A firm that rents out small pick-and-place robots needs a pneumatic parallel gripper for them. Its units go from customer to customer, are knocked about and badly greased, and come back to the firm's own bench for repair. Wearing parts and seals must be replaceable there with hand tools and a small press.

The gripper picks up small flat-sided parts, and some round ones, on indoor assembly lines. Work may be slightly oily, with a friction coefficient of 0.1. Both fingers must close on the same centre line. The bench must be able to limit how far they close without opening the unit.

The robot's clamp takes a 60° dovetail, 28 mm wide across its face and 6.35 mm high. Some arms use two #4-40 screws instead, 33.6 mm apart in that face. Customers also bolt grippers by one side to plates drilled to suit, with #4 and #6 screws in rows 12.7 mm apart. Air comes dry and filtered through #10-32 fittings with a 5/16 inch hexagon. On a stop, the robot's valve keeps one line fed, and the work must stay held.

This is a middle-priced product, and 500 a year are needed. The maker is a small handling-equipment firm with sheet, welding, printing, milling, turning and grinding equipment. Suppliers cast, mould, extrude, forge, heat-treat and coat for it.

| Need | Target or limit |
|---|---|
| Payload, friction grip | 0.3 kg |
| Grip at each finger, 11 mm ahead of the body, at 5.5 bar | 55 N |
| Supply | 3 to 7 bar |
| Work thickness | 6 to 12 mm |
| Time to open or close | 0.1 s at most |
| Adjustment of the closed gap | 1.5 mm at least |
| Size with fingers, open, without fittings | 50 × 32 × 65 mm at most |
| Mass with fingers | 180 g at most |
| Greasing interval, without stripping | 1 million cycles at least |
| Surroundings | 5 to 50 °C, some dust |

**Design reasoning**

**What the work asks of the fingers**

A 0.3 kg part weighs 2.9 N. Two fingers at 55 N with a friction of 0.1 hold 2 × 55 × 0.1 = 11 N, which is 3.7 times its weight and leaves room for acceleration. Work of 6 to 12 mm needs 3 mm of travel from each jaw, plus a little overtravel so that the thinnest part is gripped before the piston reaches its stop.

The structure has to stand 7 bar, not 5.5. Hard use also means that the linkage's sliding faces are hardened and that nothing relies on daily greasing.

**Turning a push along the body into a grip across it**

| Choice | Option | What settles it |
|---|---|---|
| Drive | Two opposed pistons across the body | About 12 mm bore each for 55 N, but two bores to seal, and a rack and pinion to keep the jaws centred |
| | **One piston along the body** | One bore; one rod moves both jaws, so they stay centred |
| Linkage | Hooked wedge | Sloping undercut tracks to grind in plunger and jaws |
| | **Two bell-crank levers** | Flat pieces with round ends |
| Lever arms | Equal | 64 N ideal at each finger, about 42 N after friction: too weak |
| | **10.9 mm in, 8.4 mm out** | 82 N ideal |
| Bore | 16 mm | 53 N even before linkage friction: too weak |
| | 22 mm | Cuts into the body screws' counterbores |
| | **19.05 mm** | Enough force, with room for the screws |

The closing side has the rod in it. At 5.5 bar it gives 0.55 × π/4 × (19.05² − 6.35²) = 139 N, or 127 N after an assumed 12 N of seal friction. Each lever turns half of that into 63.5 × 10.9/8.4 = 82 N. A friction of 0.15 in levers and guides should leave about 55 N, an estimate still to be tested. The arms stand square to each other, so both shorten by the same cosine as they swing 12.7° each way, and the ratio stays constant.

A piston stroke of 4.8 mm gives 4.8 × 8.4/10.9 = 3.7 mm at each jaw. At 80 mm/s it takes 0.06 s. A stroke of 4.3 mm would open the fingers to only 12.2 mm, and flat work over about 11.5 mm would not enter freely.

**A dovetail and a blind bore in one bar**

The body is 38.1 mm bar with flats 28 mm apart, so the clamp's dovetail is cut straight from the flats. A tube with separate end plates would add a joint to seal. Here the cylinder is bored blind from the front and the head closes it, so there is one seam. At 7 bar the seam carries 0.7 × π/4 × 22.2² = 271 N, or 135 N on each of two #4-40 screws.

The screw heads sit just in front of the dovetail's shoulder, clear of the clamp. Their counterbores break through its flanks and leave a wall of about 0.8 mm beside the undercut at the bore's floor.

**Keeping the piston's seal off holes and edges**

Opening air enters the undercut at the floor, 2.1 mm behind the seal's groove. Closing air enters through the face of the head's boss. The seal therefore never crosses a port. An acetal band guides the piston and keeps its steel off the anodised bore.

Both ends of the stroke are hard stops. Forward, the piston meets the rod bushing, which stands 0.3 mm proud. Rearward, it meets a stop screw with its own O-ring. A turn and a half of that screw, 1.2 mm, opens the closed gap by 1.2 × 0.77 × 2 = 1.8 mm. A brass-tipped set screw locks it.

**Levers and jaws at 7 bar**

The rod then pulls 165 N, and each finger sees up to 107 N without friction. The outer arm's most stressed section is 2.4 mm deep and 4 mm thick: 107 × 3.25 / (4 × 2.4²/6) = 91 MPa, low for hardened tool steel.

The grip acts 18.4 mm above the jaw's sole, but the lever pulls only about 2.3 mm above it. At 55 N this tips the jaw with 55 × 16.1 = 886 N·mm, or about 60 N up and down over some 15 mm of foot. Each jaw therefore has a T-shaped foot 17.4 mm long. The drive head's bore is 8.6 mm and the T-slot's neck 8.8 mm, so the bore leaves the guide lips whole.

The fingers lie inside the jaws' tangs, which keeps the gripping point 11 mm from the nose and presses each finger onto its tang.

**Pieces for 500 a year**

Dies would not pay at this volume, and most features need machining anyway. Bar stock suits nearly everything.

| Piece | Material | Process |
|---|---|---|
| Cylinder, head | Aluminium 6061-T6 | Turned, milled, anodised |
| Nose cover | Aluminium 5052-H32 | Laser cut, countersunk, anodised |
| Piston with rod | Stainless steel 303 | Turned |
| Wear band | Acetal | Turned, slit |
| Stop screw | Steel 42CrMo4 | Turned, socket broached |
| Drive head | Steel 16MnCr5 | Turned, case hardened, ground |
| Rod bushing | Phosphor bronze | Turned |
| Levers (2) | Tool steel O1 | Milled, hardened, ground |
| Jaws (2) | Steel 16MnCr5 | Milled, case hardened, ground |
| Fingers (2) | Steel S355 | Milled, tapped |

Bought parts are four nitrile O-rings, nine screws, two 5/32 inch pivot dowels and one 3/32 inch locating dowel.

**Air lines, assembly and the repair bench**

There are no cables. One tube goes to the cylinder's left side and opens the jaws; the other goes to the head's lower flat and closes them. The closing port goes on the line that stays fed during a stop.

1. Put the rod seal into the head, and press in the bushing and locating dowel.
2. Pass the piston through, with its seal and band, and screw the drive head into its rod with threadlocker.
3. Fit the stop screw from inside the cylinder and lock it. Lay in the seam seal, slide the cylinder on and tighten both body screws.
4. Slide each lever and jaw in together from the side.
5. Press the pivot dowels into the lower cheek only, with that flat on the press table, so that no force closes the slots.
6. Fit cover and fingers.

Two screws free the cylinder and expose the piston and seam seals. The stop screw, once unlocked, turns out into the bore with its seal. A punch drives the pivot dowels out from below. Fresh grease goes in through the open slot ends.

**Check against the brief**

- **Payload 0.3 kg:** to be tested with the grip. Long work held off its balance point may turn; about 0.06 N·m is the estimated limit at a friction of 0.1.
- **Grip 55 N:** to be tested. The estimate has no margin. If the grip falls short, the levers need a shorter outer arm and the piston a longer stroke.
- **Supply 3 to 7 bar:** to be tested. At 7 bar the levers' stress is low; the guide lips and the body screws, with preload, must still be worked out. At 3 bar the rod gives 64 N and each finger about 55 × 64/127 = 28 N, so the grip holds 5.6 N, or 1.9 times the weight. The firm must say whether that covers the robot's acceleration.
- **Work 6 to 12 mm:** to be tested at 6 mm, where play in linkage and guides may take most of each finger's 0.2 mm overtravel, and at 12 mm, where the margin rests on a guessed play. The fingers open from 5.6 mm to 5.6 + 2 × 3.7 = 13.0 mm. Less about 0.7 mm for play in linkage and guides and for free entry, that leaves 12.3 mm. If either end fails, the stroke must grow. Round work under about 7.3 mm does not seat in the vees and is held on the flat faces.
- **0.1 s:** 4.8/80 = 0.06 s at an assumed 80 mm/s, to be tested.
- **Closed gap adjustment:** met, 1.8 mm against 1.5 mm.
- **Size:** met, 44.5 × 28 × 58.4 mm, over the finger screws with the jaws open, within 50 × 32 × 65 mm.
- **Mass:** met by estimate, about 153 g of the 180 g allowed.
- **Greasing interval:** planned at two million cycles, to be tested.
- **5 to 50 °C, dust:** to be tested. The open slots that admit grease also admit dust. If it wears the guide, the slot ends need covers.
- **Knocks:** not shown; a drop test must include the 2.1 mm guide lips.
- **Bench repair:** to be tested for the rod seal. Its bushing gives a punch no useful ledge, so it must be drawn out by its bore and replaced. With the old seal picked out, the 9.3 mm gland behind the 6.4 mm bore leaves (9.3 − 6.4)/2 = 1.45 mm for the claws of a small internal puller. Whether they hold, and how many new bushings the seat can take, must be tried. The jaws' guide is part of the head, so its wear calls for a new head.
- **Same centre line:** not yet shown. One groove drives both levers, but play and tolerances still have to be added up, and the firm must be asked what offset it can take.
- **Mounts and fittings:** met. Dovetail, mounting threads and ports have the given sizes, though a screw's counterbore breaks each dovetail flank.
- **Held on a stop:** met while the closing line has air; missed when the supply is lost. There is no spring, so a lost supply releases the work. A pilot-operated check valve at the closing port must trap the air there, with a hand vent for the bench. Still to be worked out are a valve that suits the #10-32 port and opens at 3 bar, its room beside clamp and mounting plate, and its pilot line from the opening side; how long the grip then lasts has to be tested. The model below lacks this valve, and the gripper can't be released for sale without it.
- **Price:** not costed; quotes for 500 a year are needed before release.

The stops have no cushion, and there is no position sensor. Both keep the body short and simple, at the price of noise and of no signal for a missed part. Still open are the stops' life under these blows and whether the firm needs a sensor.

design.py (build123d, millimetres) builds the pieces and their assembly, and ends with product, the parts list, where each made piece names the folder of its shop programs. Its other words: bodies: what moves as one, the first standing still; joins: how the copies of a body hold; joints: a tree, each at 0 in the pose drawn; flexible: thin and springy; stops: copies that meet at the end of a range; loops: pins that close a linkage; cables: drawn only; order: each copy with the way it comes from, and how far; show: about six seconds of the product at work; along: threaded on before the wire is fixed; part_of: the larger machine; yearly: how many are made in a year; spec: the ratings, loads, sizes and flows of such a product; drives: what moves each axis; tools: tool points with their payload.

FILE: design.py
"""Pneumatic parallel gripper: a double-acting piston works two sliding jaws through bell-crank levers.

Y runs along the body from the dovetail to the fingers, X along the jaws' travel, Z across the flats.
It is drawn with the piston back and the jaws closed.
"""
import math
from collections import namedtuple

from build123d import *


INCH = 25.4
DRILL_POINT = 118
EDGE = 0.2  # broken edges
LEAD_IN = 0.3

# Unified threads (ASME B1.1): major diameter, pitch, tap drill
Thread = namedtuple("Thread", "d pitch drill")
UNC_2 = Thread(2.18, INCH / 56, 1.8)
UNC_4 = Thread(2.84, INCH / 40, 2.25)
UNC_6 = Thread(3.5, INCH / 32, 2.7)
UNC_8 = Thread(4.17, INCH / 32, 3.45)
UNF_10 = Thread(4.83, INCH / 32, 4.05)
# A blind thread's depth is that of its full form. The bottoming tap goes further by its lead, and the drill further still; in pitches
TAP_LEAD, TAP_ROOM = 1.5, 1.5

# Outline of both housings
BODY_D = 1.5 * INCH
FLATS = 28
AXIS_Z = FLATS / 2
CYLINDER_L = 20.2
HEAD_L = 22.4

# Cylinder: rear mount, a 60 degree dovetail and two #4-40 holes
DOVETAIL_H = INCH / 4
DOVETAIL_ANGLE = 60
DOVETAIL_LAND = 0.3
DOVETAIL_ROOT = FLATS / 2 - (DOVETAIL_H - DOVETAIL_LAND) / math.tan(math.radians(DOVETAIL_ANGLE))
SHOULDER_BREAK = 0.3
RIM_HOLE_X = 16.8
MOUNT_DEPTH = 4.5  # of all mounting threads

# Cylinder: screws and dowel that join it to the head
SCREW_OFFSET = 9.6
BODY_SCREWS = [(-SCREW_OFFSET, SCREW_OFFSET), (SCREW_OFFSET, -SCREW_OFFSET)]
COUNTERBORE_D = 5.5
COUNTERBORE_DEPTH = 9.5
CLEARANCE_4 = 3.25  # hole for a #4 screw
BODY_SCREW_L = 5 / 8 * INCH
BODY_THREAD_DEPTH = 6.5
DOWEL_AT = (-SCREW_OFFSET, -SCREW_OFFSET)
DOWEL_D, DOWEL_L = 3 / 32 * INCH, INCH / 4
DOWEL_PRESS_D, DOWEL_SLIP_D = 2.36, 2.5
DOWEL_PROUD = 2.5
DOWEL_HOLE_DEPTH, REAM_ROOM = 4.5, 0.6

# Cylinder: bore and seam seal. No hole breaks into the part of the bore that the piston's seal passes
BORE_D = 3 / 4 * INCH
BORE_FLOOR = 7.4
BORE_LEAD = 0.5  # 30 degree lead-in for the piston's seal
UNDERCUT_D, UNDERCUT_W = 20, 1.4  # at the floor, where the opening air comes in
SEAM_SEAL, SEAM_SEAL_GAP = (20, 1), 0.8  # O-ring, bore and cord, and what it is squeezed to
SEAM_RECESS_D, SEAM_RECESS_DEPTH = 22.2, 2.1  # takes that ring and the head's spigot

# Stop screw: it goes in from the bore, and its collar carries an O-ring, so that the thread stays outside the chamber.
# At full stroke the collar is seated and takes the piston's blow; it may be set forward by a turn and a half
STOP_SEAT_Y, STOP_BORE_D = 4.3, INCH / 4
STOP_COLLAR_D = STOP_BORE_D - 0.08
STOP_RELIEF_D, STOP_RELIEF_W = 3.1, 1.2
STOP_SEAL = (4.5, 1)  # O-ring
STOP_LAND, STOP_GROOVE_D, STOP_GROOVE_W = 0.6, 4.75, 1.3
STOP_KEY, STOP_SOCKET_DEPTH = 5 / 64 * INCH, 2
STOP_PILOT_D, STOP_PILOT_DEPTH = 2.05, 2.4  # drilled before the socket is broached
LOCK_Y, LOCK_SCREW_L = 2.3, 3 / 16 * INCH  # a set screw from below clamps the stop screw's thread
LOCK_TIP_D, LOCK_TIP_L = 1.6, 0.8  # its brass tip
LOCK_ACCESS_D, LOCK_ACCESS_DEPTH = 3, 6

# Piston with its rod, and the drive head that screws into the rod's end
STROKE = 4.8
PISTON_D = BORE_D - 0.17  # its steel stays off the bore
BAND_D, BAND_GROOVE_D, BAND_W, BAND_SPLIT = BORE_D - 0.07, 17.4, 1.4, 1  # the wear band bears on the bore instead
BAND_GROOVE_Y, BAND_GROOVE_W = 0.6, BAND_W + 0.1
PISTON_SEAL = (16, 1.5)  # O-ring
PISTON_GROOVE_Y, PISTON_GROOVE_W, PISTON_GROOVE_D = 2.7, 1.9, 16.5
PISTON_L = 5.3
PISTON_Y = BORE_FLOOR + UNDERCUT_W - BAND_GROOVE_Y  # its rear face with the jaws closed; the band stays ahead of the undercut
SPANNER_X, SPANNER_D, SPANNER_DEPTH = 5.5, 2, 2  # holes for a pin spanner
ROD_D, ROD_ROOT_R = INCH / 4, 0.4
STUD_L, STUD_CHAMFER = 7, 0.5
ROD_THREAD_DEPTH = STUD_L + 0.8  # blind, so that no air passes it
RELIEF_D, RELIEF_W = 2.4, 1.6  # at the end of the stud's thread
COLLAR_D, REAR_COLLAR_T, FRONT_COLLAR_T = 8.2, 1.3, 1.8
GROOVE_D, GROOVE_ROOT_R = 3, 0.5  # between the collars
DRIVER_SLOT_W, DRIVER_SLOT_DEPTH = 1, 0.6

# Air: two #10-32 UNF ports for gasketed fittings with a stud of up to 4.8 and a 5/16 hexagon
PORT_DEPTH = 4.8
OPEN_PORT_Y = 9.95  # in the cylinder's left side, with a slanted passage to the undercut
PORT_FACE_D, PORT_FACE_X = 10, 18.6  # its spot face clears the hexagon's corners
CLOSE_PORT_Y, CLOSE_PASSAGE_Z = 4.5, -7.6  # in the head's lower flat, with a straight passage to the face of its boss
PASSAGE_D, PASSAGE_L, PASSAGE_ANGLE = 1.2, 5, 20
PRESSURE, TOP_PRESSURE = 5.5, 7  # bar
SEAL_FRICTION = 12  # N, of piston and rod together

# Head: spigot, rod bushing and rod seal; stations count from the seam
SPIGOT_D = SEAM_RECESS_D - 0.08  # the recess's anodising takes 0.025 of the play, the pressed bushing 0.01
SPIGOT_L = SEAM_RECESS_DEPTH - SEAM_SEAL_GAP
BOSS_D, BOSS_L = 19.6, 1.6  # inside the seam's O-ring
BUSHING_SEAT_D, BUSHING_BORE, BUSHING_L = 11.1, 6.4, 2.8
BUSHING_D = BUSHING_SEAT_D + 0.04  # press fit
BUSHING_LEAD = 0.4  # takes the rod in and clears its root radius
BUSHING_Y = PISTON_Y + PISTON_L + STROKE - CYLINDER_L  # it stands proud of the boss as the piston's forward stop
GLAND_Y = BUSHING_Y + BUSHING_L
ROD_SEAL = (6.07, 1.78)  # O-ring AS568-010
ROD_GLAND_D, GLAND_W = 9.3, 2.2
ROD_HOLE_D = 6.6
COLLAR_BORE_D, COLLAR_BORE_Y = 8.6, 3.7  # narrower than the T-slot's neck, so that the lips stay whole

# Head: side mount
SIDE_ROW_Y, SIDE_PITCH = 3.8, INCH / 2
SIDE_ROWS = (SIDE_ROW_Y, SIDE_ROW_Y + SIDE_PITCH)
SIDE_HOLES = ((-5.9, UNC_4), (7.5, UNC_6))  # the left pair stands inward, clear of the body screw

# Head: pivots, lever slot, jaw guide and nose
PIVOT_X, PIVOT_Y = 14.1, 9.1
PIVOT_MOUTH_D = 4.2
PIVOT_D, PIVOT_L, PIVOT_TAPER = 5 / 32 * INCH, 5 / 8 * INCH, 0.6
# A pin slides through the upper cheek and the lever, and is pressed into the lower cheek only, down to a shoulder
PIVOT_SLIP_D, PIVOT_PRESS_D = 3.99, 3.955
PIVOT_PRESS_Z = PIVOT_TAPER - PIVOT_L / 2 - 0.05  # where the reamer stops
KNOCK_OUT_D = 2.5  # for a punch, through that shoulder
PIVOT_MOUTH_Z = 9.6
LEVER_SLOT_W, LEVER_SLOT_Y = 4.1, 5.1  # a lever that lies on the slot's floor has its bore 0.4 off the pin's line; their lead-ins take up 0.5
GUIDE_Y, GUIDE_H, GUIDE_W, GUIDE_NECK_W = 15.1, 3.2, 12.7, 8.8  # T-slot
MOUTH_LEAD = 0.4  # round the mouths of both slots
NOSE_RECESS_D = 34.8
COVER_D, COVER_T = 27.7, 2
COVER_Y = HEAD_L - COVER_T
COVER_BRIDGE, COVER_SLOT_W, COVER_CORNER = 8.4, 8.4, 0.5  # the bridge roofs the gap between the open jaws' feet
COVER_SCREW_Z, COVER_SCREW_L, COVER_THREAD_DEPTH = 9.3, INCH / 4, 5
CLEARANCE_2 = 2.6  # hole for a #2 screw

# Lever, at mid-stroke about its pivot
ARM_IN, ARM_OUT = 10.9, 8.4  # to the drive head and to the jaw, square to each other
LEVER_T, LEVER_BORE, HUB_R, TIP_R = 4, 4, 3.6, 1.5
WAIST_IN, WAIST_OUT, CROTCH_R = 11, 5.2, 3.5  # radii of each arm's hollow flanks, and between the arms
TIP_SLOT_W = 2 * TIP_R + 0.05  # in the drive head and in the jaws
SWING = math.degrees(math.asin(STROKE / 2 / ARM_IN))  # each way from mid-stroke
JAW_TRAVEL = STROKE * ARM_OUT / ARM_IN
ROD_TIP = Vector(PIVOT_X, PIVOT_Y) + Vector(-ARM_IN, 0).rotate(Axis.Z, SWING)  # the right lever's ends, jaws closed
JAW_TIP = Vector(PIVOT_X, PIVOT_Y) + Vector(0, ARM_OUT).rotate(Axis.Z, SWING)
DRIVE_HEAD_L = REAR_COLLAR_T + TIP_SLOT_W + FRONT_COLLAR_T  # without its stud
ROD_END = CYLINDER_L + ROD_TIP.Y - TIP_SLOT_W / 2 - REAR_COLLAR_T - PISTON_Y  # from the piston's rear face

# Jaw, from the inner end of its sole
JAW_X, JAW_L = 0.4, 17.4
GUIDE_PLAY = 0.06  # the slot's anodising takes 0.025 of it
FOOT_W, FOOT_H = GUIDE_W - GUIDE_PLAY, GUIDE_H - GUIDE_PLAY
JAW_W, NECK_X = 7.6, 4.2
TANG_X, TANG_T, SHOULDER_Y, JAW_H = 10, 5.3, 7.6, 17.9
JAW_ROOT_R, JAW_CORNER_R = 0.5, 0.5
POCKET_X = JAW_TIP.X - JAW_X  # takes the lever's tip, and leaves both flanges unbroken
POCKET_W, POCKET_DEPTH, POCKET_LEAD = 6.1, 4.2, 0.7
POCKET_R, POCKET_ROOT_R = 1.05, 1
RAMP_L, RAMP_ANGLE = 0.5, 30  # at both ends of sole and flanges, so that no sharp edge runs on the guide
GREASE_GROOVES, GREASE_GROOVE_W = (5, 8), 1.2  # across the sole
FINGER_SCREW_Y, FINGER_SCREW_PITCH = 2.6, 5  # above the shoulder
FINGER_SCREWS = (FINGER_SCREW_Y, FINGER_SCREW_Y + FINGER_SCREW_PITCH)
FINGER_SCREW_L, FINGER_THREAD_DEPTH = 3 / 8 * INCH, 4.5

# Finger, from the corner between the jaw's tang and shoulder. It lies inside the tang, to grip close to the guide
FINGER_X = JAW_X + TANG_X
FINGER_L, FINGER_W = 15.5, 14
FINGER_TIP_T, FINGER_HEEL = 3, 0.7
CLOSED_GAP = 6  # the thinnest work that it grips
OVERTRAVEL = 0.2  # each empty finger closes so much further, which is more than the linkage's play
FINGER_REACH = FINGER_X - CLOSED_GAP / 2 + OVERTRAVEL  # at its tip
FINGER_TOE = 0.2  # degrees; the face leans in by as much as the jaw tips under load
VEE_Y, VEE_DEPTH, VEE_ANGLE, VEE_ROOT_R = 10.8, 1.3, 120, 3.2  # for round work
FINGER_CORNER_R = 2

# Socket screws (ASME B18.3): #4 cap screws, #2 flat head screws and a #4 set screw
CAP_HEAD_D, CAP_HEAD_H, CAP_KEY = 4.65, 2.84, 3 / 32 * INCH
FLAT_HEAD_D, FLAT_HEAD_ANGLE, FLAT_KEY = 5, 82, INCH / 20  # the head to its sharp edge
SET_KEY = INCH / 20


def half_section(points):
    """The half section of a turned piece, from (radius, station) points."""
    with BuildSketch(mode=Mode.PRIVATE) as section:
        Polygon(*points, align=None)
    return section.sketch


def facing(x, y, z, normal):
    """The plane of a hole's mouth."""
    return Plane(origin=(x, y, z), z_dir=normal)


def point_length(d):
    return d / 2 / math.tan(math.radians(DRILL_POINT / 2))


def tap_depth(thread, depth):
    return round(depth + TAP_LEAD * thread.pitch, 2)


def drill_depth(thread, depth):
    return math.ceil((tap_depth(thread, depth) + TAP_ROOM * thread.pitch) * 10) / 10


def seal_lead(length):
    """By how much a 30 degree lead-in widens a bore's radius."""
    return length * math.tan(math.radians(30))


def stepped_hole(steps, mouth=0.0, pointed=False):
    """Cuts a hole of (diameter, depth) steps at each location, with a chamfered mouth and, if blind, the drill's point."""
    points, top = [(0, 0)] + [(steps[0][0] / 2 + mouth, 0)] * bool(mouth), mouth
    for d, depth in steps:
        points += [(d / 2, top), (d / 2, depth)]
        top = depth
    points.append((0, top + point_length(steps[-1][0]) * pointed))
    section = Face(Wire.make_polygon([(r, 0, -depth) for r, depth in points]))
    add(Solid.revolve(section, 360, Axis.Z), mode=Mode.SUBTRACT)


def tapped_hole(thread, depth, mouth=EDGE, pointed=False):
    """A blind thread. Where there is no room for a drill's point, the hole has a flat floor."""
    stepped_hole([(thread.d, tap_depth(thread, depth)), (thread.drill, drill_depth(thread, depth))], mouth, pointed)


def dowel_hole(d):
    stepped_hole([(d, DOWEL_HOLE_DEPTH), (pilot_drill(d), DOWEL_HOLE_DEPTH + REAM_ROOM)], LEAD_IN, pointed=True)


def pilot_drill(d):
    """The drill that goes before a reamer."""
    return round((d - 0.15) * 20) / 20


def two_flats():
    Box(2 * BODY_D, 4 * BODY_D, FLATS, mode=Mode.INTERSECT)


def opening_passage():
    """Where the passage to the undercut starts, inside its port, and the way in which it runs."""
    way = Vector(1, 0).rotate(Axis.Z, -PASSAGE_ANGLE)
    return Vector(-UNDERCUT_D / 2, BORE_FLOOR + UNDERCUT_W / 2) - way * (PASSAGE_L - 0.4), way


def cylinder_bore():
    """The seam's recess and the bore from the mouth inward, as (radius, station) points."""
    recess, recess_y = SEAM_RECESS_D / 2, CYLINDER_L - SEAM_RECESS_DEPTH
    return [(recess + LEAD_IN, CYLINDER_L), (recess, CYLINDER_L - LEAD_IN), (recess, recess_y),
            (BORE_D / 2 + seal_lead(BORE_LEAD), recess_y), (BORE_D / 2, recess_y - BORE_LEAD), (BORE_D / 2, BORE_FLOOR + UNDERCUT_W)]


def stop_bore():
    """The bore for the stop screw's collar, from the floor rearward."""
    r = STOP_BORE_D / 2
    return [(r + seal_lead(LEAD_IN), BORE_FLOOR), (r, BORE_FLOOR - LEAD_IN), (r, STOP_SEAT_Y)]


def make_cylinder():
    """The rear housing: dovetail mount, blind bore and opening port."""
    r = BODY_D / 2
    with BuildPart() as cylinder:
        revolve(half_section([(UNC_8.d / 2, 0), (r - EDGE, 0), (r, EDGE),
                              (r, CYLINDER_L - EDGE), (r - EDGE, CYLINDER_L), *cylinder_bore(),
                              (UNDERCUT_D / 2, BORE_FLOOR + UNDERCUT_W), (UNDERCUT_D / 2, BORE_FLOOR),
                              *stop_bore(), (UNC_8.d / 2, STOP_SEAT_Y)]), Axis.Y)
        two_flats()
        with Locations(facing(0, LOCK_Y, -FLATS / 2, (0, 0, -1))):
            stepped_hole([(LOCK_ACCESS_D, LOCK_ACCESS_DEPTH), (UNC_4.d, FLATS / 2)])
        with BuildSketch(Plane.YZ):  # dovetail
            Polygon((DOVETAIL_LAND, FLATS / 2), (DOVETAIL_H, DOVETAIL_ROOT), (DOVETAIL_H, FLATS / 2 - SHOULDER_BREAK),
                    (DOVETAIL_H + SHOULDER_BREAK, FLATS / 2), align=None)
            mirror(about=Plane.XZ)
        extrude(amount=r, both=True, mode=Mode.SUBTRACT)
        with Locations(*[facing(x, 0, z, (0, -1, 0)) for x, z in BODY_SCREWS]):
            stepped_hole([(COUNTERBORE_D, COUNTERBORE_DEPTH), (CLEARANCE_4, CYLINDER_L)])
        with Locations(*[facing(side * RIM_HOLE_X, 0, 0, (0, -1, 0)) for side in (-1, 1)]):
            tapped_hole(UNC_4, MOUNT_DEPTH, mouth=0)
        with Locations(facing(DOWEL_AT[0], CYLINDER_L, DOWEL_AT[1], (0, 1, 0))):
            dowel_hole(DOWEL_SLIP_D)
        with Locations(facing(-r, OPEN_PORT_Y, 0, (-1, 0, 0))):  # opening port
            stepped_hole([(PORT_FACE_D, r - PORT_FACE_X)])
        with Locations(facing(-PORT_FACE_X, OPEN_PORT_Y, 0, (-1, 0, 0))):
            tapped_hole(UNF_10, PORT_DEPTH)
        start, way = opening_passage()
        with Locations(facing(*start, -way)):
            stepped_hole([(PASSAGE_D, PASSAGE_L)], pointed=True)
    return cylinder.part


def head_spigot():
    """Boss, spigot and seam face from the rear outward, as (radius, station) points."""
    return [(BOSS_D / 2, -BOSS_L), (BOSS_D / 2, -SPIGOT_L), (SPIGOT_D / 2 - EDGE, -SPIGOT_L), (SPIGOT_D / 2, EDGE - SPIGOT_L),
            (SPIGOT_D / 2, 0), (BODY_D / 2 - EDGE, 0), (BODY_D / 2, EDGE)]


def head_gland():
    """Bushing seat and seal gland from the boss inward, as (radius, station) points."""
    return [(BUSHING_SEAT_D / 2 + LEAD_IN, -BOSS_L), (BUSHING_SEAT_D / 2, LEAD_IN - BOSS_L), (BUSHING_SEAT_D / 2, GLAND_Y),
            (ROD_GLAND_D / 2 + EDGE, GLAND_Y), (ROD_GLAND_D / 2, GLAND_Y + EDGE), (ROD_GLAND_D / 2, GLAND_Y + GLAND_W),
            (ROD_HOLE_D / 2, GLAND_Y + GLAND_W)]


def at_slot_mouth(edge):
    """Whether an edge lies where the lever slot or the T-slot's guide faces meet the round side."""
    x, y, z = edge @ 0.5
    return math.hypot(x, z) > (BODY_D - EDGE) / 2 and abs(z) < GUIDE_W / 2 + EDGE and LEVER_SLOT_Y - EDGE < y < GUIDE_Y + GUIDE_H + EDGE


def make_head():
    """The front housing: it closes the bore, guides the rod and carries levers, jaws and the closing port."""
    r, mouth_depth, shoulder_depth = BODY_D / 2, FLATS / 2 - PIVOT_MOUTH_Z, (FLATS + PIVOT_L) / 2
    with BuildPart() as head:
        revolve(half_section([*head_gland(), (ROD_HOLE_D / 2, COLLAR_BORE_Y), (COLLAR_BORE_D / 2, COLLAR_BORE_Y),
                              (COLLAR_BORE_D / 2, COVER_Y), (NOSE_RECESS_D / 2, COVER_Y), (NOSE_RECESS_D / 2, HEAD_L),
                              (r - EDGE, HEAD_L), (r, HEAD_L - EDGE), *reversed(head_spigot())]), Axis.Y)
        two_flats()
        with BuildSketch(Plane.YZ):  # lever slot and T-slot
            for start, end, width in ((LEVER_SLOT_Y, HEAD_L, LEVER_SLOT_W), (GUIDE_Y, GUIDE_Y + GUIDE_H, GUIDE_W), (GUIDE_Y, HEAD_L, GUIDE_NECK_W)):
                with Locations((start, 0)):
                    Rectangle(end - start, width, align=(Align.MIN, Align.CENTER))
        extrude(amount=BODY_D, both=True, mode=Mode.SUBTRACT)
        chamfer(head.edges(Select.LAST).filter_by(at_slot_mouth), MOUTH_LEAD)
        with Locations(*[(side * PIVOT_X, PIVOT_Y, FLATS / 2) for side in (-1, 1)]):  # pivots
            stepped_hole([(PIVOT_MOUTH_D, mouth_depth)], pointed=True)
            stepped_hole([(PIVOT_SLIP_D, FLATS / 2), (PIVOT_PRESS_D, FLATS / 2 - PIVOT_PRESS_Z),
                          (pilot_drill(PIVOT_PRESS_D), shoulder_depth), (KNOCK_OUT_D, FLATS - mouth_depth), (PIVOT_MOUTH_D, FLATS)])
        for x, thread in SIDE_HOLES:
            with Locations(*[(x, y, FLATS / 2) for y in SIDE_ROWS]):
                tapped_hole(thread, MOUNT_DEPTH)
        with Locations(facing(0, CLOSE_PORT_Y, -FLATS / 2, (0, 0, -1))):  # closing port
            tapped_hole(UNF_10, PORT_DEPTH)
        with Locations(facing(0, -BOSS_L, CLOSE_PASSAGE_Z, (0, -1, 0))):
            stepped_hole([(PASSAGE_D, PASSAGE_L)], LEAD_IN, pointed=True)
        with Locations(*[facing(x, 0, z, (0, -1, 0)) for x, z in BODY_SCREWS]):
            tapped_hole(UNC_4, BODY_THREAD_DEPTH)
        with Locations(facing(DOWEL_AT[0], 0, DOWEL_AT[1], (0, -1, 0))):
            dowel_hole(DOWEL_PRESS_D)
        with Locations(*[facing(0, COVER_Y, up * COVER_SCREW_Z, (0, 1, 0)) for up in (-1, 1)]):
            tapped_hole(UNC_2, COVER_THREAD_DEPTH, pointed=True)
    return head.part


def make_nose_cover():
    with BuildPart() as cover:
        with BuildSketch() as blank:
            Circle(COVER_D / 2)
            with PolarLocations(COVER_BRIDGE / 2, 2):  # slots for the jaws
                Rectangle(COVER_D, COVER_SLOT_W, align=(Align.MIN, Align.CENTER), mode=Mode.SUBTRACT)
            fillet([v for v in blank.vertices() if abs(v.X) < COVER_BRIDGE], COVER_CORNER)
        extrude(amount=COVER_T)
        with Locations(*[(0, up * COVER_SCREW_Z, COVER_T) for up in (-1, 1)]):
            CounterSinkHole(CLEARANCE_2 / 2, FLAT_HEAD_D / 2, counter_sink_angle=FLAT_HEAD_ANGLE)
    return cover.part


def groove(r, start, width, floor_d):
    """A groove in the radius r, as (radius, station) points."""
    return [(r, start), (floor_d / 2, start), (floor_d / 2, start + width), (r, start + width)]


def piston_face():
    """Rod, front face and outside from the rod's end rearward, as (radius, station) points."""
    r, rod = PISTON_D / 2, ROD_D / 2
    return [(rod - LEAD_IN, ROD_END), (rod, ROD_END - 2 * LEAD_IN), (rod, PISTON_L), (r - EDGE, PISTON_L), (r, PISTON_L - EDGE)]


def make_piston():  # one piece with its rod
    r = PISTON_D / 2
    with BuildPart() as piston:
        revolve(half_section([(0, 0), (r - EDGE, 0), (r, EDGE), *groove(r, BAND_GROOVE_Y, BAND_GROOVE_W, BAND_GROOVE_D),
                              *groove(r, PISTON_GROOVE_Y, PISTON_GROOVE_W, PISTON_GROOVE_D), *reversed(piston_face()), (0, ROD_END)]), Axis.Y)
        fillet(piston.edges().filter_by_position(Axis.Y, PISTON_L, PISTON_L).sort_by(SortBy.LENGTH).filter_by(GeomType.CIRCLE)[0], ROD_ROOT_R)
        with Locations(facing(0, ROD_END, 0, (0, 1, 0))):
            tapped_hole(UNC_6, ROD_THREAD_DEPTH, pointed=True)
        with Locations(*[facing(side * SPANNER_X, 0, 0, (0, -1, 0)) for side in (-1, 1)]):
            stepped_hole([(SPANNER_D, SPANNER_DEPTH)], pointed=True)
    return piston.part


def make_wear_band():  # split, to spring over the piston's rear lip
    with BuildPart() as band:
        with BuildSketch(Plane.XZ):
            Circle(BAND_D / 2)
            Circle(BAND_GROOVE_D / 2, mode=Mode.SUBTRACT)
            Rectangle(BAND_SPLIT, BAND_D, align=(Align.CENTER, Align.MIN), mode=Mode.SUBTRACT)
        extrude(amount=-BAND_W)
    return band.part


def make_stop_screw():  # sets where the jaws stop when they close
    r, collar = UNC_8.d / 2, STOP_COLLAR_D / 2
    with BuildPart() as screw:
        revolve(half_section([(0, 0), (r - STUD_CHAMFER, 0), (r, STUD_CHAMFER),
                              *groove(r, STOP_SEAT_Y - STOP_RELIEF_W, STOP_RELIEF_W, STOP_RELIEF_D)[:3],
                              (collar - EDGE, STOP_SEAT_Y), (collar, STOP_SEAT_Y + EDGE),
                              *groove(collar, STOP_SEAT_Y + STOP_LAND, STOP_GROOVE_W, STOP_GROOVE_D),
                              (collar, PISTON_Y - LEAD_IN), (collar - LEAD_IN, PISTON_Y), (0, PISTON_Y)]), Axis.Y)
        with Locations(facing(0, 0, 0, (0, -1, 0))):
            stepped_hole([(STOP_PILOT_D, STOP_PILOT_DEPTH)], EDGE, pointed=True)
        with BuildSketch(Plane.XZ):
            RegularPolygon(STOP_KEY / 2, 6, major_radius=False, rotation=30)
        extrude(amount=-STOP_SOCKET_DEPTH, mode=Mode.SUBTRACT)
    return screw.part


def make_drive_head():  # both levers sit in its groove; stations count from its shoulder
    stud, collar, groove_end = UNC_6.d / 2, COLLAR_D / 2, REAR_COLLAR_T + TIP_SLOT_W
    with BuildPart() as drive_head:
        revolve(half_section([(0, -STUD_L), (stud - STUD_CHAMFER, -STUD_L), (stud, STUD_CHAMFER - STUD_L), (stud, -RELIEF_W),
                              (RELIEF_D / 2, -RELIEF_W), (RELIEF_D / 2, 0), (collar - EDGE, 0), (collar, EDGE), (collar, REAR_COLLAR_T - LEAD_IN),
                              *groove(collar - LEAD_IN, REAR_COLLAR_T, TIP_SLOT_W, GROOVE_D), (collar, groove_end + LEAD_IN),
                              (collar, DRIVE_HEAD_L - EDGE), (collar - EDGE, DRIVE_HEAD_L), (0, DRIVE_HEAD_L)]), Axis.Y)
        circles = drive_head.edges().filter_by(GeomType.CIRCLE).filter_by_position(Axis.Y, -RELIEF_W, groove_end)
        fillet([e for e in circles if round(2 * e.radius, 2) in (GROOVE_D, RELIEF_D)], GROOVE_ROOT_R)
        with Locations((0, DRIVE_HEAD_L, 0)):  # a driver turns it into the rod
            Box(DRIVER_SLOT_W, 2 * DRIVER_SLOT_DEPTH, 2 * COLLAR_D, mode=Mode.SUBTRACT)
    return drive_head.part


def make_rod_bushing():
    r, bore = BUSHING_D / 2, BUSHING_BORE / 2
    with BuildPart() as bushing:
        revolve(half_section([(bore + BUSHING_LEAD, 0), (r, 0), (r, BUSHING_L - LEAD_IN), (r - LEAD_IN, BUSHING_L),
                              (bore, BUSHING_L), (bore, BUSHING_LEAD)]), Axis.Y)
    return bushing.part


def hollow(first, second, radius):
    """The hollow arc that touches two (centre, radius) circles, on the left of the way from first to second. Hollows have a negative radius."""
    (a, ra), (b, rb) = first, second
    span, da, db = b - a, abs(ra + radius), abs(rb + radius)
    angle = math.acos((da ** 2 + span.length ** 2 - db ** 2) / (2 * da * span.length))
    return a + span.normalized().rotate(Axis.Z, math.degrees(angle)) * da, -radius


def lever_outline():
    """Eight tangent arcs, clockwise from the hub, as (start, end, centre, radius)."""
    hub, inner, outer = (Vector(0, 0), HUB_R), (Vector(-ARM_IN, 0), TIP_R), (Vector(0, ARM_OUT), TIP_R)
    front, inside = hollow(inner, hub, WAIST_IN), hollow(hub, outer, WAIST_OUT)
    circles = [hub, hollow(hub, inner, WAIST_IN), inner, front, hollow(front, inside, CROTCH_R), inside, outer, hollow(outer, hub, WAIST_OUT)]
    ends = [a + (b - a) * (ra / (ra - rb)) for (a, ra), (b, rb) in zip(circles, circles[1:] + circles[:1])]
    return [(ends[k - 1], ends[k], *circle) for k, circle in enumerate(circles)]


def make_lever():
    with BuildPart() as lever:
        with BuildSketch():
            with BuildLine():
                for start, end, centre, radius in lever_outline():
                    heading = (start - centre).rotate(Axis.Z, -90 if radius > 0 else 90)
                    TangentArc(start, end, tangent=heading)
            make_face()
        extrude(amount=LEVER_T / 2, both=True)
        with Locations(*[facing(0, 0, up * LEVER_T / 2, (0, 0, up)) for up in (-1, 1)]):
            stepped_hole([(LEVER_BORE, LEVER_T)], LEAD_IN)
    return lever.part


def shallow_vee(half):
    """The rhombus that cuts a ramp or a grease groove."""
    depth = half * math.tan(math.radians(RAMP_ANGLE))
    return [(half, 0), (0, depth), (-half, 0), (0, -depth)]


def make_jaw():
    from_inside = (Align.MIN, Align.CENTER)
    with BuildPart() as jaw:
        with BuildSketch(Plane.XZ):  # foot
            RectangleRounded(JAW_L, FOOT_W, JAW_CORNER_R, align=from_inside)
        extrude(amount=-FOOT_H)
        with BuildSketch(Plane.XZ):  # neck
            with Locations((NECK_X, 0)):
                RectangleRounded(TANG_X + TANG_T - NECK_X, JAW_W, JAW_CORNER_R, align=from_inside)
        extrude(amount=-JAW_H)
        fillet(jaw.faces().filter_by(Axis.Y).sort_by(Axis.Y)[1].inner_wires()[0].edges(), JAW_ROOT_R)
        with BuildSketch():  # the step that leaves tang and shoulder
            with Locations((TANG_X, SHOULDER_Y)):
                RectangleRounded(JAW_L, JAW_H, JAW_ROOT_R, align=(Align.MAX, Align.MIN))
            with Locations(*[(x, y) for x in (0, JAW_L) for y in (0, FOOT_H)]):  # ramps
                Polygon(*shallow_vee(RAMP_L), align=None)
            with Locations(*[(x, 0) for x in GREASE_GROOVES]):
                Polygon(*shallow_vee(GREASE_GROOVE_W / 2), align=None)
        extrude(amount=FOOT_W, both=True, mode=Mode.SUBTRACT)
        with BuildSketch(Plane.XZ):  # pocket
            with Locations((POCKET_X, 0)):
                RectangleRounded(TIP_SLOT_W, POCKET_W, POCKET_R)
        extrude(amount=-POCKET_DEPTH, mode=Mode.SUBTRACT)
        fillet(jaw.faces().filter_by(Axis.Y).filter_by_position(Axis.Y, POCKET_DEPTH - EDGE, POCKET_DEPTH + EDGE).edges(), POCKET_ROOT_R)
        sole = jaw.faces().filter_by(Axis.Y).group_by(Axis.Y)[0].sort_by(Axis.X)[-1]
        chamfer(sole.inner_wires()[0].edges(), POCKET_LEAD)
        with Locations(*[facing(TANG_X + TANG_T, SHOULDER_Y + y, 0, (1, 0, 0)) for y in FINGER_SCREWS]):
            stepped_hole([(CLEARANCE_4, TANG_T)])
    return jaw.part


def finger_outline():
    """Its side view, clockwise, as (x, y, corner radius)."""
    vee, toe = VEE_DEPTH * math.tan(math.radians(VEE_ANGLE / 2)), math.tan(math.radians(FINGER_TOE))
    face = [(0, 0, 0.5), (0, VEE_Y - vee, 0), (VEE_DEPTH, VEE_Y, VEE_ROOT_R), (0, VEE_Y + vee, 0), (0, FINGER_L, 0.5)]
    return [(0, FINGER_HEEL, 0), (-FINGER_HEEL, 0, 0), *[(depth + (FINGER_L - y) * toe - FINGER_REACH, y, radius) for depth, y, radius in face],
            (FINGER_TIP_T - FINGER_REACH, FINGER_L, FINGER_CORNER_R), (0, JAW_H - SHOULDER_Y + FINGER_CORNER_R / 2, FINGER_CORNER_R)]


def make_finger():
    with BuildPart() as finger:
        with BuildSketch() as side:
            Polygon(*[(x, y) for x, y, _ in reversed(finger_outline())], align=None)
            for x, y, radius in finger_outline():
                if radius:
                    fillet(side.vertices().sort_by_distance((x, y, 0))[0], radius)
        extrude(amount=FINGER_W / 2, both=True)
        with Locations(*[facing(0, y, 0, (1, 0, 0)) for y in FINGER_SCREWS]):
            tapped_hole(UNC_4, FINGER_THREAD_DEPTH)
    return finger.part


def screw_shank(thread, length):
    tip = 0.6 * thread.pitch
    return [(thread.d / 2, tip - length), (thread.d / 2 - tip, -length), (0, -length)]


def socket_screw(points, key, top, depth):
    """A screw along Z from its (radius, height) points, with a hexagon socket in its top."""
    with BuildPart() as screw:
        with BuildSketch(Plane.XZ):
            Polygon(*reversed(points), align=None)
        revolve(axis=Axis.Z)
        with BuildSketch(Plane.XY.offset(top)):
            RegularPolygon(key / 2, 6, major_radius=False)
        extrude(amount=-depth, mode=Mode.SUBTRACT)
    return screw.part


def cap_screw(length):
    r, h = CAP_HEAD_D / 2, CAP_HEAD_H
    return socket_screw([(0, h), (r - LEAD_IN, h), (r, h - LEAD_IN), (r, 0), (UNC_4.d / 2, 0), *screw_shank(UNC_4, length)], CAP_KEY, h, 0.6 * h)


def make_body_screw():
    return cap_screw(BODY_SCREW_L)


def make_finger_screw():
    return cap_screw(FINGER_SCREW_L)


def cone_height(d1, d2):
    return (d1 - d2) / 2 / math.tan(math.radians(FLAT_HEAD_ANGLE / 2))


def make_cover_screw():
    head = [(0, 0), (FLAT_HEAD_D / 2, 0), (UNC_2.d / 2, -cone_height(FLAT_HEAD_D, UNC_2.d))]
    return socket_screw([*head, *screw_shank(UNC_2, COVER_SCREW_L)], FLAT_KEY, 0, 1)


def make_lock_screw():
    r, tip, end = UNC_4.d / 2, LOCK_TIP_D / 2, -LOCK_SCREW_L - LOCK_TIP_L
    return socket_screw([(0, 0), (r - LEAD_IN, 0), (r, -LEAD_IN), *screw_shank(UNC_4, LOCK_SCREW_L)[:2], (tip, -LOCK_SCREW_L), (tip, end), (0, end)], SET_KEY, 0, 1.8)


def dowel_pin(d, length):
    with BuildPart() as pin:
        Cylinder(d / 2, length)
        chamfer(pin.edges().filter_by(GeomType.CIRCLE), LEAD_IN)
    return pin.part


def make_pivot_pin():  # its tapered end goes first
    r, end = PIVOT_D / 2, PIVOT_L / 2
    with BuildPart() as pin:
        with BuildSketch(Plane.XZ):
            Polygon((0, -end), (r - EDGE, -end), (r, PIVOT_TAPER - end), (r, end - LEAD_IN), (r - LEAD_IN, end), (0, end), align=None)
        revolve(axis=Axis.Z)
    return pin.part


def make_locating_dowel():
    return dowel_pin(DOWEL_D, DOWEL_L)


def o_ring(bore, cord):
    with BuildPart() as ring:
        Torus((bore + cord) / 2, cord / 2)
    return ring.part


def make_piston_seal():
    return o_ring(*PISTON_SEAL)


def make_rod_seal():
    return o_ring(*ROD_SEAL)


def make_seam_seal():
    return o_ring(*SEAM_SEAL)


def make_stop_seal():
    return o_ring(*STOP_SEAL)


def at(x, y, z=0.0):
    """A point of the product: y from the rear face, z from the body's axis."""
    return [x, y, AXIS_Z + z]

REARWARD, FORWARD, OUTWARD, DOWNWARD = (90, 0, 0), (-90, 0, 0), (0, 90, 0), (180, 0, 0)  # the way in which a piece's Z points
RIGHT, LEFT = Location(at(0, CYLINDER_L)), Location(at(0, CYLINDER_L), (0, 180, 0))  # the head's two halves
FINGER_Y = GUIDE_Y + SHOULDER_Y
GRIP_Y = CYLINDER_L + FINGER_Y + VEE_Y

if __name__ == "__main__":
    lever, jaw, finger, pivot_pin = make_lever(), make_jaw(), make_finger(), make_pivot_pin()
    body_screw, cover_screw, finger_screw = make_body_screw(), make_cover_screw(), make_finger_screw()
    assembly = Compound(children=[
        Location(at(0, 0)) * make_cylinder(),  # Cylinder-1
        Location(at(0, CYLINDER_L)) * make_head(),  # Head-1
        Location(at(0, CYLINDER_L + COVER_Y), FORWARD) * make_nose_cover(),  # Nose cover-1
        Location(at(0, PISTON_Y)) * make_piston(),  # Piston-1
        Location(at(0, PISTON_Y + ROD_END)) * make_drive_head(),  # Drive head-1
        Location(at(0, CYLINDER_L + BUSHING_Y)) * make_rod_bushing(),  # Rod bushing-1
        Location(at(0, PISTON_Y + BAND_GROOVE_Y + (BAND_GROOVE_W - BAND_W) / 2)) * make_wear_band(),  # Wear band-1
        Location(at(0, PISTON_Y + PISTON_GROOVE_Y + PISTON_GROOVE_W / 2), FORWARD) * make_piston_seal(),  # Piston seal-1
        Location(at(0, CYLINDER_L + GLAND_Y + GLAND_W / 2), FORWARD) * make_rod_seal(),  # Rod seal-1
        Location(at(0, CYLINDER_L - SPIGOT_L - SEAM_SEAL_GAP / 2), FORWARD) * make_seam_seal(),  # Seam seal-1
        Location(at(0, 0)) * make_stop_screw(),  # Stop screw-1
        Location(at(0, STOP_SEAT_Y + STOP_LAND + STOP_GROOVE_W / 2), FORWARD) * make_stop_seal(),  # Stop seal-1
        Location(at(0, LOCK_Y, -UNC_8.d / 2 - LOCK_TIP_L - LOCK_SCREW_L), DOWNWARD) * make_lock_screw(),  # Lock screw-1
        Location(at(DOWEL_AT[0], CYLINDER_L - DOWEL_PROUD + DOWEL_L / 2, DOWEL_AT[1]), FORWARD) * make_locating_dowel(),  # Locating dowel-1
        *[Location(at(x, COUNTERBORE_DEPTH, z), REARWARD) * body_screw for x, z in BODY_SCREWS],  # Body screw
        *[Location(at(0, CYLINDER_L + HEAD_L, up * COVER_SCREW_Z), FORWARD) * cover_screw for up in (1, -1)],  # Cover screw
        *[Location(at(side * PIVOT_X, CYLINDER_L + PIVOT_Y)) * pivot_pin for side in (1, -1)],  # Pivot pin
        *[half * Location((PIVOT_X, PIVOT_Y, 0), (0, 0, SWING)) * lever for half in (RIGHT, LEFT)],  # Lever
        *[half * Location((JAW_X, GUIDE_Y, 0)) * jaw for half in (RIGHT, LEFT)],  # Jaw
        *[half * Location((FINGER_X, FINGER_Y, 0)) * finger for half in (RIGHT, LEFT)],  # Finger
        *[half * Location((FINGER_X + TANG_T, FINGER_Y + y, 0), OUTWARD) * finger_screw for half in (RIGHT, LEFT) for y in FINGER_SCREWS],  # Finger screw
    ])


def made_thread(male, thread, start, end):
    """A thread on the piece's Y axis."""
    return [{"male": male, "d": thread.d, "pitch": thread.pitch, "from": [0, start, 0], "to": [0, end, 0]}]


def bought_screw(name, thread, length, start=0.0):
    return {"bought": name, "material": "alloy steel 42CrMo4", "finish": "blackened steel",
            "threads": [{"male": True, "d": thread.d, "pitch": thread.pitch, "from": [0, 0, -start], "to": [0, 0, -length]}]}


def bought_o_ring(bore, cord):
    return {"bought": f"ORING {bore}x{cord}", "material": "rubber NBR", "finish": "black rubber"}


def pull_force(bar):
    """What the rod gives while it closes the jaws, in N."""
    return round(bar / 10 * math.pi / 4 * (BORE_D ** 2 - ROD_D ** 2) - SEAL_FRICTION)


BLACK_ANODISED = "#26272a anodised aluminium"
HALVES = (("right", 1, 1), ("left", -1, 2))  # name, side, number of its copies
GRIP_FORCE = 55  # N at each finger's vee at 5.5 bar, over the whole stroke, after the seals and a friction of 0.15 in the greased levers and guides
FINGER_LOAD = round(pull_force(TOP_PRESSURE) / 2 * ARM_IN / ARM_OUT)  # N on each finger at top pressure, with no friction in levers and guides
GRIP_X = FINGER_X - FINGER_REACH + VEE_DEPTH

product = {
    "name": "Pneumatic parallel gripper",
    "yearly": 500,
    "part_of": "pick-and-place robot",
    "pieces": {
        "Cylinder": {"folder": "cylinder", "material": "aluminium 6061-T6", "finish": BLACK_ANODISED, "threads": made_thread(False, UNC_8, 0, STOP_SEAT_Y)},
        "Head": {"folder": "head", "material": "aluminium 6061-T6", "finish": BLACK_ANODISED},
        "Nose cover": {"folder": "nose_cover", "material": "aluminium 5052-H32", "finish": BLACK_ANODISED},
        "Piston": {"folder": "piston", "material": "stainless steel 303", "finish": "stainless steel",
                   "threads": made_thread(False, UNC_6, ROD_END - ROD_THREAD_DEPTH, ROD_END)},
        "Wear band": {"folder": "wear_band", "material": "acetal (POM)", "finish": "white plastic", "flexible": True},
        "Stop screw": {"folder": "stop_screw", "material": "alloy steel 42CrMo4", "finish": "blackened steel",
                       "threads": made_thread(True, UNC_8, 0, STOP_SEAT_Y - STOP_RELIEF_W)},
        "Drive head": {"folder": "drive_head", "material": "case-hardening steel 16MnCr5", "finish": "blackened steel",
                       "threads": made_thread(True, UNC_6, -STUD_L, -RELIEF_W)},
        "Rod bushing": {"folder": "rod_bushing", "material": "phosphor bronze", "finish": "bronze"},
        "Lever": {"folder": "lever", "material": "tool steel O1", "finish": "blackened steel"},
        "Jaw": {"folder": "jaw", "material": "case-hardening steel 16MnCr5", "finish": "blackened steel"},
        "Finger": {"folder": "finger", "material": "structural steel S355", "finish": "blackened steel"},
        "Piston seal": bought_o_ring(*PISTON_SEAL),
        "Rod seal": bought_o_ring(*ROD_SEAL),
        "Seam seal": bought_o_ring(*SEAM_SEAL),
        "Stop seal": bought_o_ring(*STOP_SEAL),
        "Body screw": bought_screw("socket head cap screw #4-40 x 5/8 with locking patch", UNC_4, BODY_SCREW_L),
        "Finger screw": bought_screw("socket head cap screw #4-40 x 3/8 with locking patch", UNC_4, FINGER_SCREW_L),
        "Cover screw": bought_screw("countersunk socket screw #2-56 x 1/4 with locking patch", UNC_2, COVER_SCREW_L, cone_height(FLAT_HEAD_D, UNC_2.d)),
        "Lock screw": bought_screw("brass tip set screw #4-40 x 3/16 with locking patch", UNC_4, LOCK_SCREW_L),
        "Pivot pin": {"bought": "hardened ground dowel pin 5/32 x 5/8", "material": "bearing steel 100Cr6", "finish": "steel"},
        "Locating dowel": {"bought": "hardened ground dowel pin 3/32 x 1/4", "material": "bearing steel 100Cr6", "finish": "steel"},
    },
    "bodies": {
        "housing": ["Head-1", "Cylinder-1"],
        "piston": ["Piston-1", "Drive head-1", "Piston seal-1", "Wear band-1"],
        **{f"{name} lever": [f"Lever-{n}"] for name, _, n in HALVES},
        **{f"{name} jaw": [f"Jaw-{n}", f"Finger-{n}", f"Finger screw-{2 * n - 1}", f"Finger screw-{2 * n}"] for name, _, n in HALVES},
    },
    "joins": [
        *[[copy, "Head-1", "press"] for copy in ("Rod bushing-1", "Locating dowel-1", "Pivot pin-1", "Pivot pin-2")],
        ["Drive head-1", "Piston-1", "glue"],  # medium threadlocker in the thread, which a driver undoes
    ],
    "joints": [
        {"name": "piston", "type": "slide", "on": "housing", "moves": "piston", "at": at(0, PISTON_Y + PISTON_L / 2), "axis": [0, 1, 0], "range": [0, STROKE]},
        *[{"name": f"{name} lever", "type": "hinge", "on": "housing", "moves": f"{name} lever", "at": at(side * PIVOT_X, CYLINDER_L + PIVOT_Y),
           "axis": [0, 0, -side], "range": [0, 2 * SWING]} for name, side, _ in HALVES],
        *[{"name": f"{name} jaw", "type": "slide", "on": "housing", "moves": f"{name} jaw", "at": at(side * (JAW_X + JAW_L / 2), CYLINDER_L + GUIDE_Y + FOOT_H / 2),
           "axis": [side, 0, 0], "range": [0, JAW_TRAVEL]} for name, side, _ in HALVES],
    ],
    "loops": [
        *[{"type": "slot", "between": ["piston", f"{name} lever"], "at": at(side * ROD_TIP.X, CYLINDER_L + ROD_TIP.Y), "axis": [0, 0, 1], "along": [1, 0, 0]} for name, side, _ in HALVES],
        *[{"type": "slot", "between": [f"{name} jaw", f"{name} lever"], "at": at(side * JAW_TIP.X, CYLINDER_L + JAW_TIP.Y), "axis": [0, 0, 1], "along": [0, 1, 0]} for name, side, _ in HALVES],
    ],
    "stops": [
        {"joint": "piston", "at": 0, "between": ["Piston-1", "Stop screw-1"]},
        {"joint": "piston", "at": STROKE, "between": ["Piston-1", "Rod bushing-1"]},
    ],
    "drives": [{"joint": "piston", "by": ["Cylinder-1", "Piston-1"], "rated": pull_force(PRESSURE), "peak": pull_force(TOP_PRESSURE), "speed": 80}],
    "tools": [{"on": "Finger-1", "at": at(GRIP_X, GRIP_Y), "payload_kg": 0.3}],
    # Supply: filtered air at 3 to 7 bar from the robot's 5/2 valve, which keeps the closing port fed on a stop.
    # The left port feeds the rear chamber (open), the port in the lower flat the front chamber (close). There is no electric part.
    "cables": [],
    # Lubrication: bore, rod, wear band and all O-rings are greased for life with a PTFE seal grease (NLGI 2), so the air needs no oil.
    # Pins, lever tips, the drive head's groove and the jaws' pockets, grooves and flanges take a lithium EP grease with MoS2 (NLGI 2),
    # renewed every two million cycles through the open ends of the lever slot and the T-slot.
    "order": [
        {"put": ["Head-1"]},
        {"put": ["Rod seal-1"], "from": [0, -1, 0], "travel": 10},
        {"put": ["Rod bushing-1"], "from": [0, -1, 0], "travel": 10},
        {"put": ["Locating dowel-1"], "from": [0, -1, 0], "travel": 10},
        # The greased O-rings are stretched, and the band is sprung, over a land into their grooves
        {"group": "piston", "steps": [{"put": ["Piston-1"]}, {"put": ["Piston seal-1"], "from": [0, 1, 0], "travel": 15},
                                      {"put": ["Wear band-1"], "from": [0, -1, 0], "travel": 4}]},
        {"put": ["@piston"], "from": [0, -1, 0], "travel": 15},
        {"put": ["Drive head-1"], "from": [0, 1, 0], "travel": 30},
        {"group": "stop", "steps": [{"put": ["Stop screw-1"]}, {"put": ["Stop seal-1"], "from": [0, 1, 0], "travel": 5}]},
        # A key through the rear face draws the stop screw onto its seat; then the bore is greased
        {"group": "cylinder", "steps": [{"put": ["Cylinder-1"]}, {"put": ["@stop"], "from": [0, 1, 0], "travel": 22},
                                        {"put": ["Lock screw-1"], "from": [0, 0, -1], "travel": 15},
                                        {"put": ["Seam seal-1"], "from": [0, 1, 0], "travel": 5}]},
        {"put": ["@cylinder"], "from": [0, -1, 0], "travel": 20},
        {"put": ["Body screw-1", "Body screw-2"], "from": [0, -1, 0], "travel": 30},
        # Nose up, with the piston on its stop. The greased lever stands on its hub and inner tip; the jaw, held by its tang,
        # slides it along the slot's floor into the drive head's groove, which leaves its bore within the lead-ins of the pin
        *[step for name, side, n in HALVES for step in (
            {"group": f"{name} linkage", "steps": [{"put": [f"Jaw-{n}"]}, {"put": [f"Lever-{n}"], "from": [0, -1, 0], "travel": 10}]},
            {"put": [f"@{name} linkage"], "from": [side, 0, 0], "travel": 25})],
        # The lower flat lies on the press's table, so that no force crosses the slots
        {"put": ["Pivot pin-1", "Pivot pin-2"], "from": [0, 0, 1], "travel": 30},
        {"put": ["Nose cover-1"], "from": [0, 1, 0], "travel": 20},
        {"put": ["Cover screw-1", "Cover screw-2"], "from": [0, 1, 0], "travel": 20},
        *[step for _, side, n in HALVES for step in (
            {"put": [f"Finger-{n}"], "from": [0, 1, 0], "travel": 20},
            {"put": [f"Finger screw-{2 * n - 1}", f"Finger screw-{2 * n}"], "from": [side, 0, 0], "travel": 20})],
    ],
    "show": [{"move": {"piston": position}, "seconds": seconds}
             for position, seconds in ((STROKE, 1.2), (STROKE, 0.4), (0, 1.2), (0, 0.6), (STROKE, 0.6), (0, 0.6), (STROKE, 0.7), (0, 0.7))],
    "spec": {
        "grams": 153,
        "size": [BODY_D, None, FLATS],
        "mates": [["Cylinder-1", "10-32"], ["Head-1", "10-32"]],
        "work": [{"drive": "piston", "by": "fluid", "out": "right jaw", "travel": round(JAW_TRAVEL, 1), "newtons": GRIP_FORCE, "rated": pull_force(PRESSURE)}],
        # Each flow ends in its chamber and leaves by the same port; the valve that opens and shuts it is the robot's
        "flows": [{"of": "air", "bar": PRESSURE, "in": port, "out": chamber, "open": {"piston": STROKE / 2}, "bore": 1} for port, chamber in (
            (at(1 - PORT_FACE_X, OPEN_PORT_Y), at(-BORE_D / 3, BORE_FLOOR + 1)),
            (at(0, CYLINDER_L + CLOSE_PORT_Y, 1 - FLATS / 2), at(0, CYLINDER_L - BOSS_L - 1, CLOSE_PASSAGE_Z)))],
        "loads": [{"in": "Cylinder-1", "bar": TOP_PRESSURE},
                  *[{"on": f"Finger-{n}", "newtons": FINGER_LOAD, "way": [side, 0, 0], "at": at(side * GRIP_X, GRIP_Y)} for _, side, n in HALVES]],
    },
}
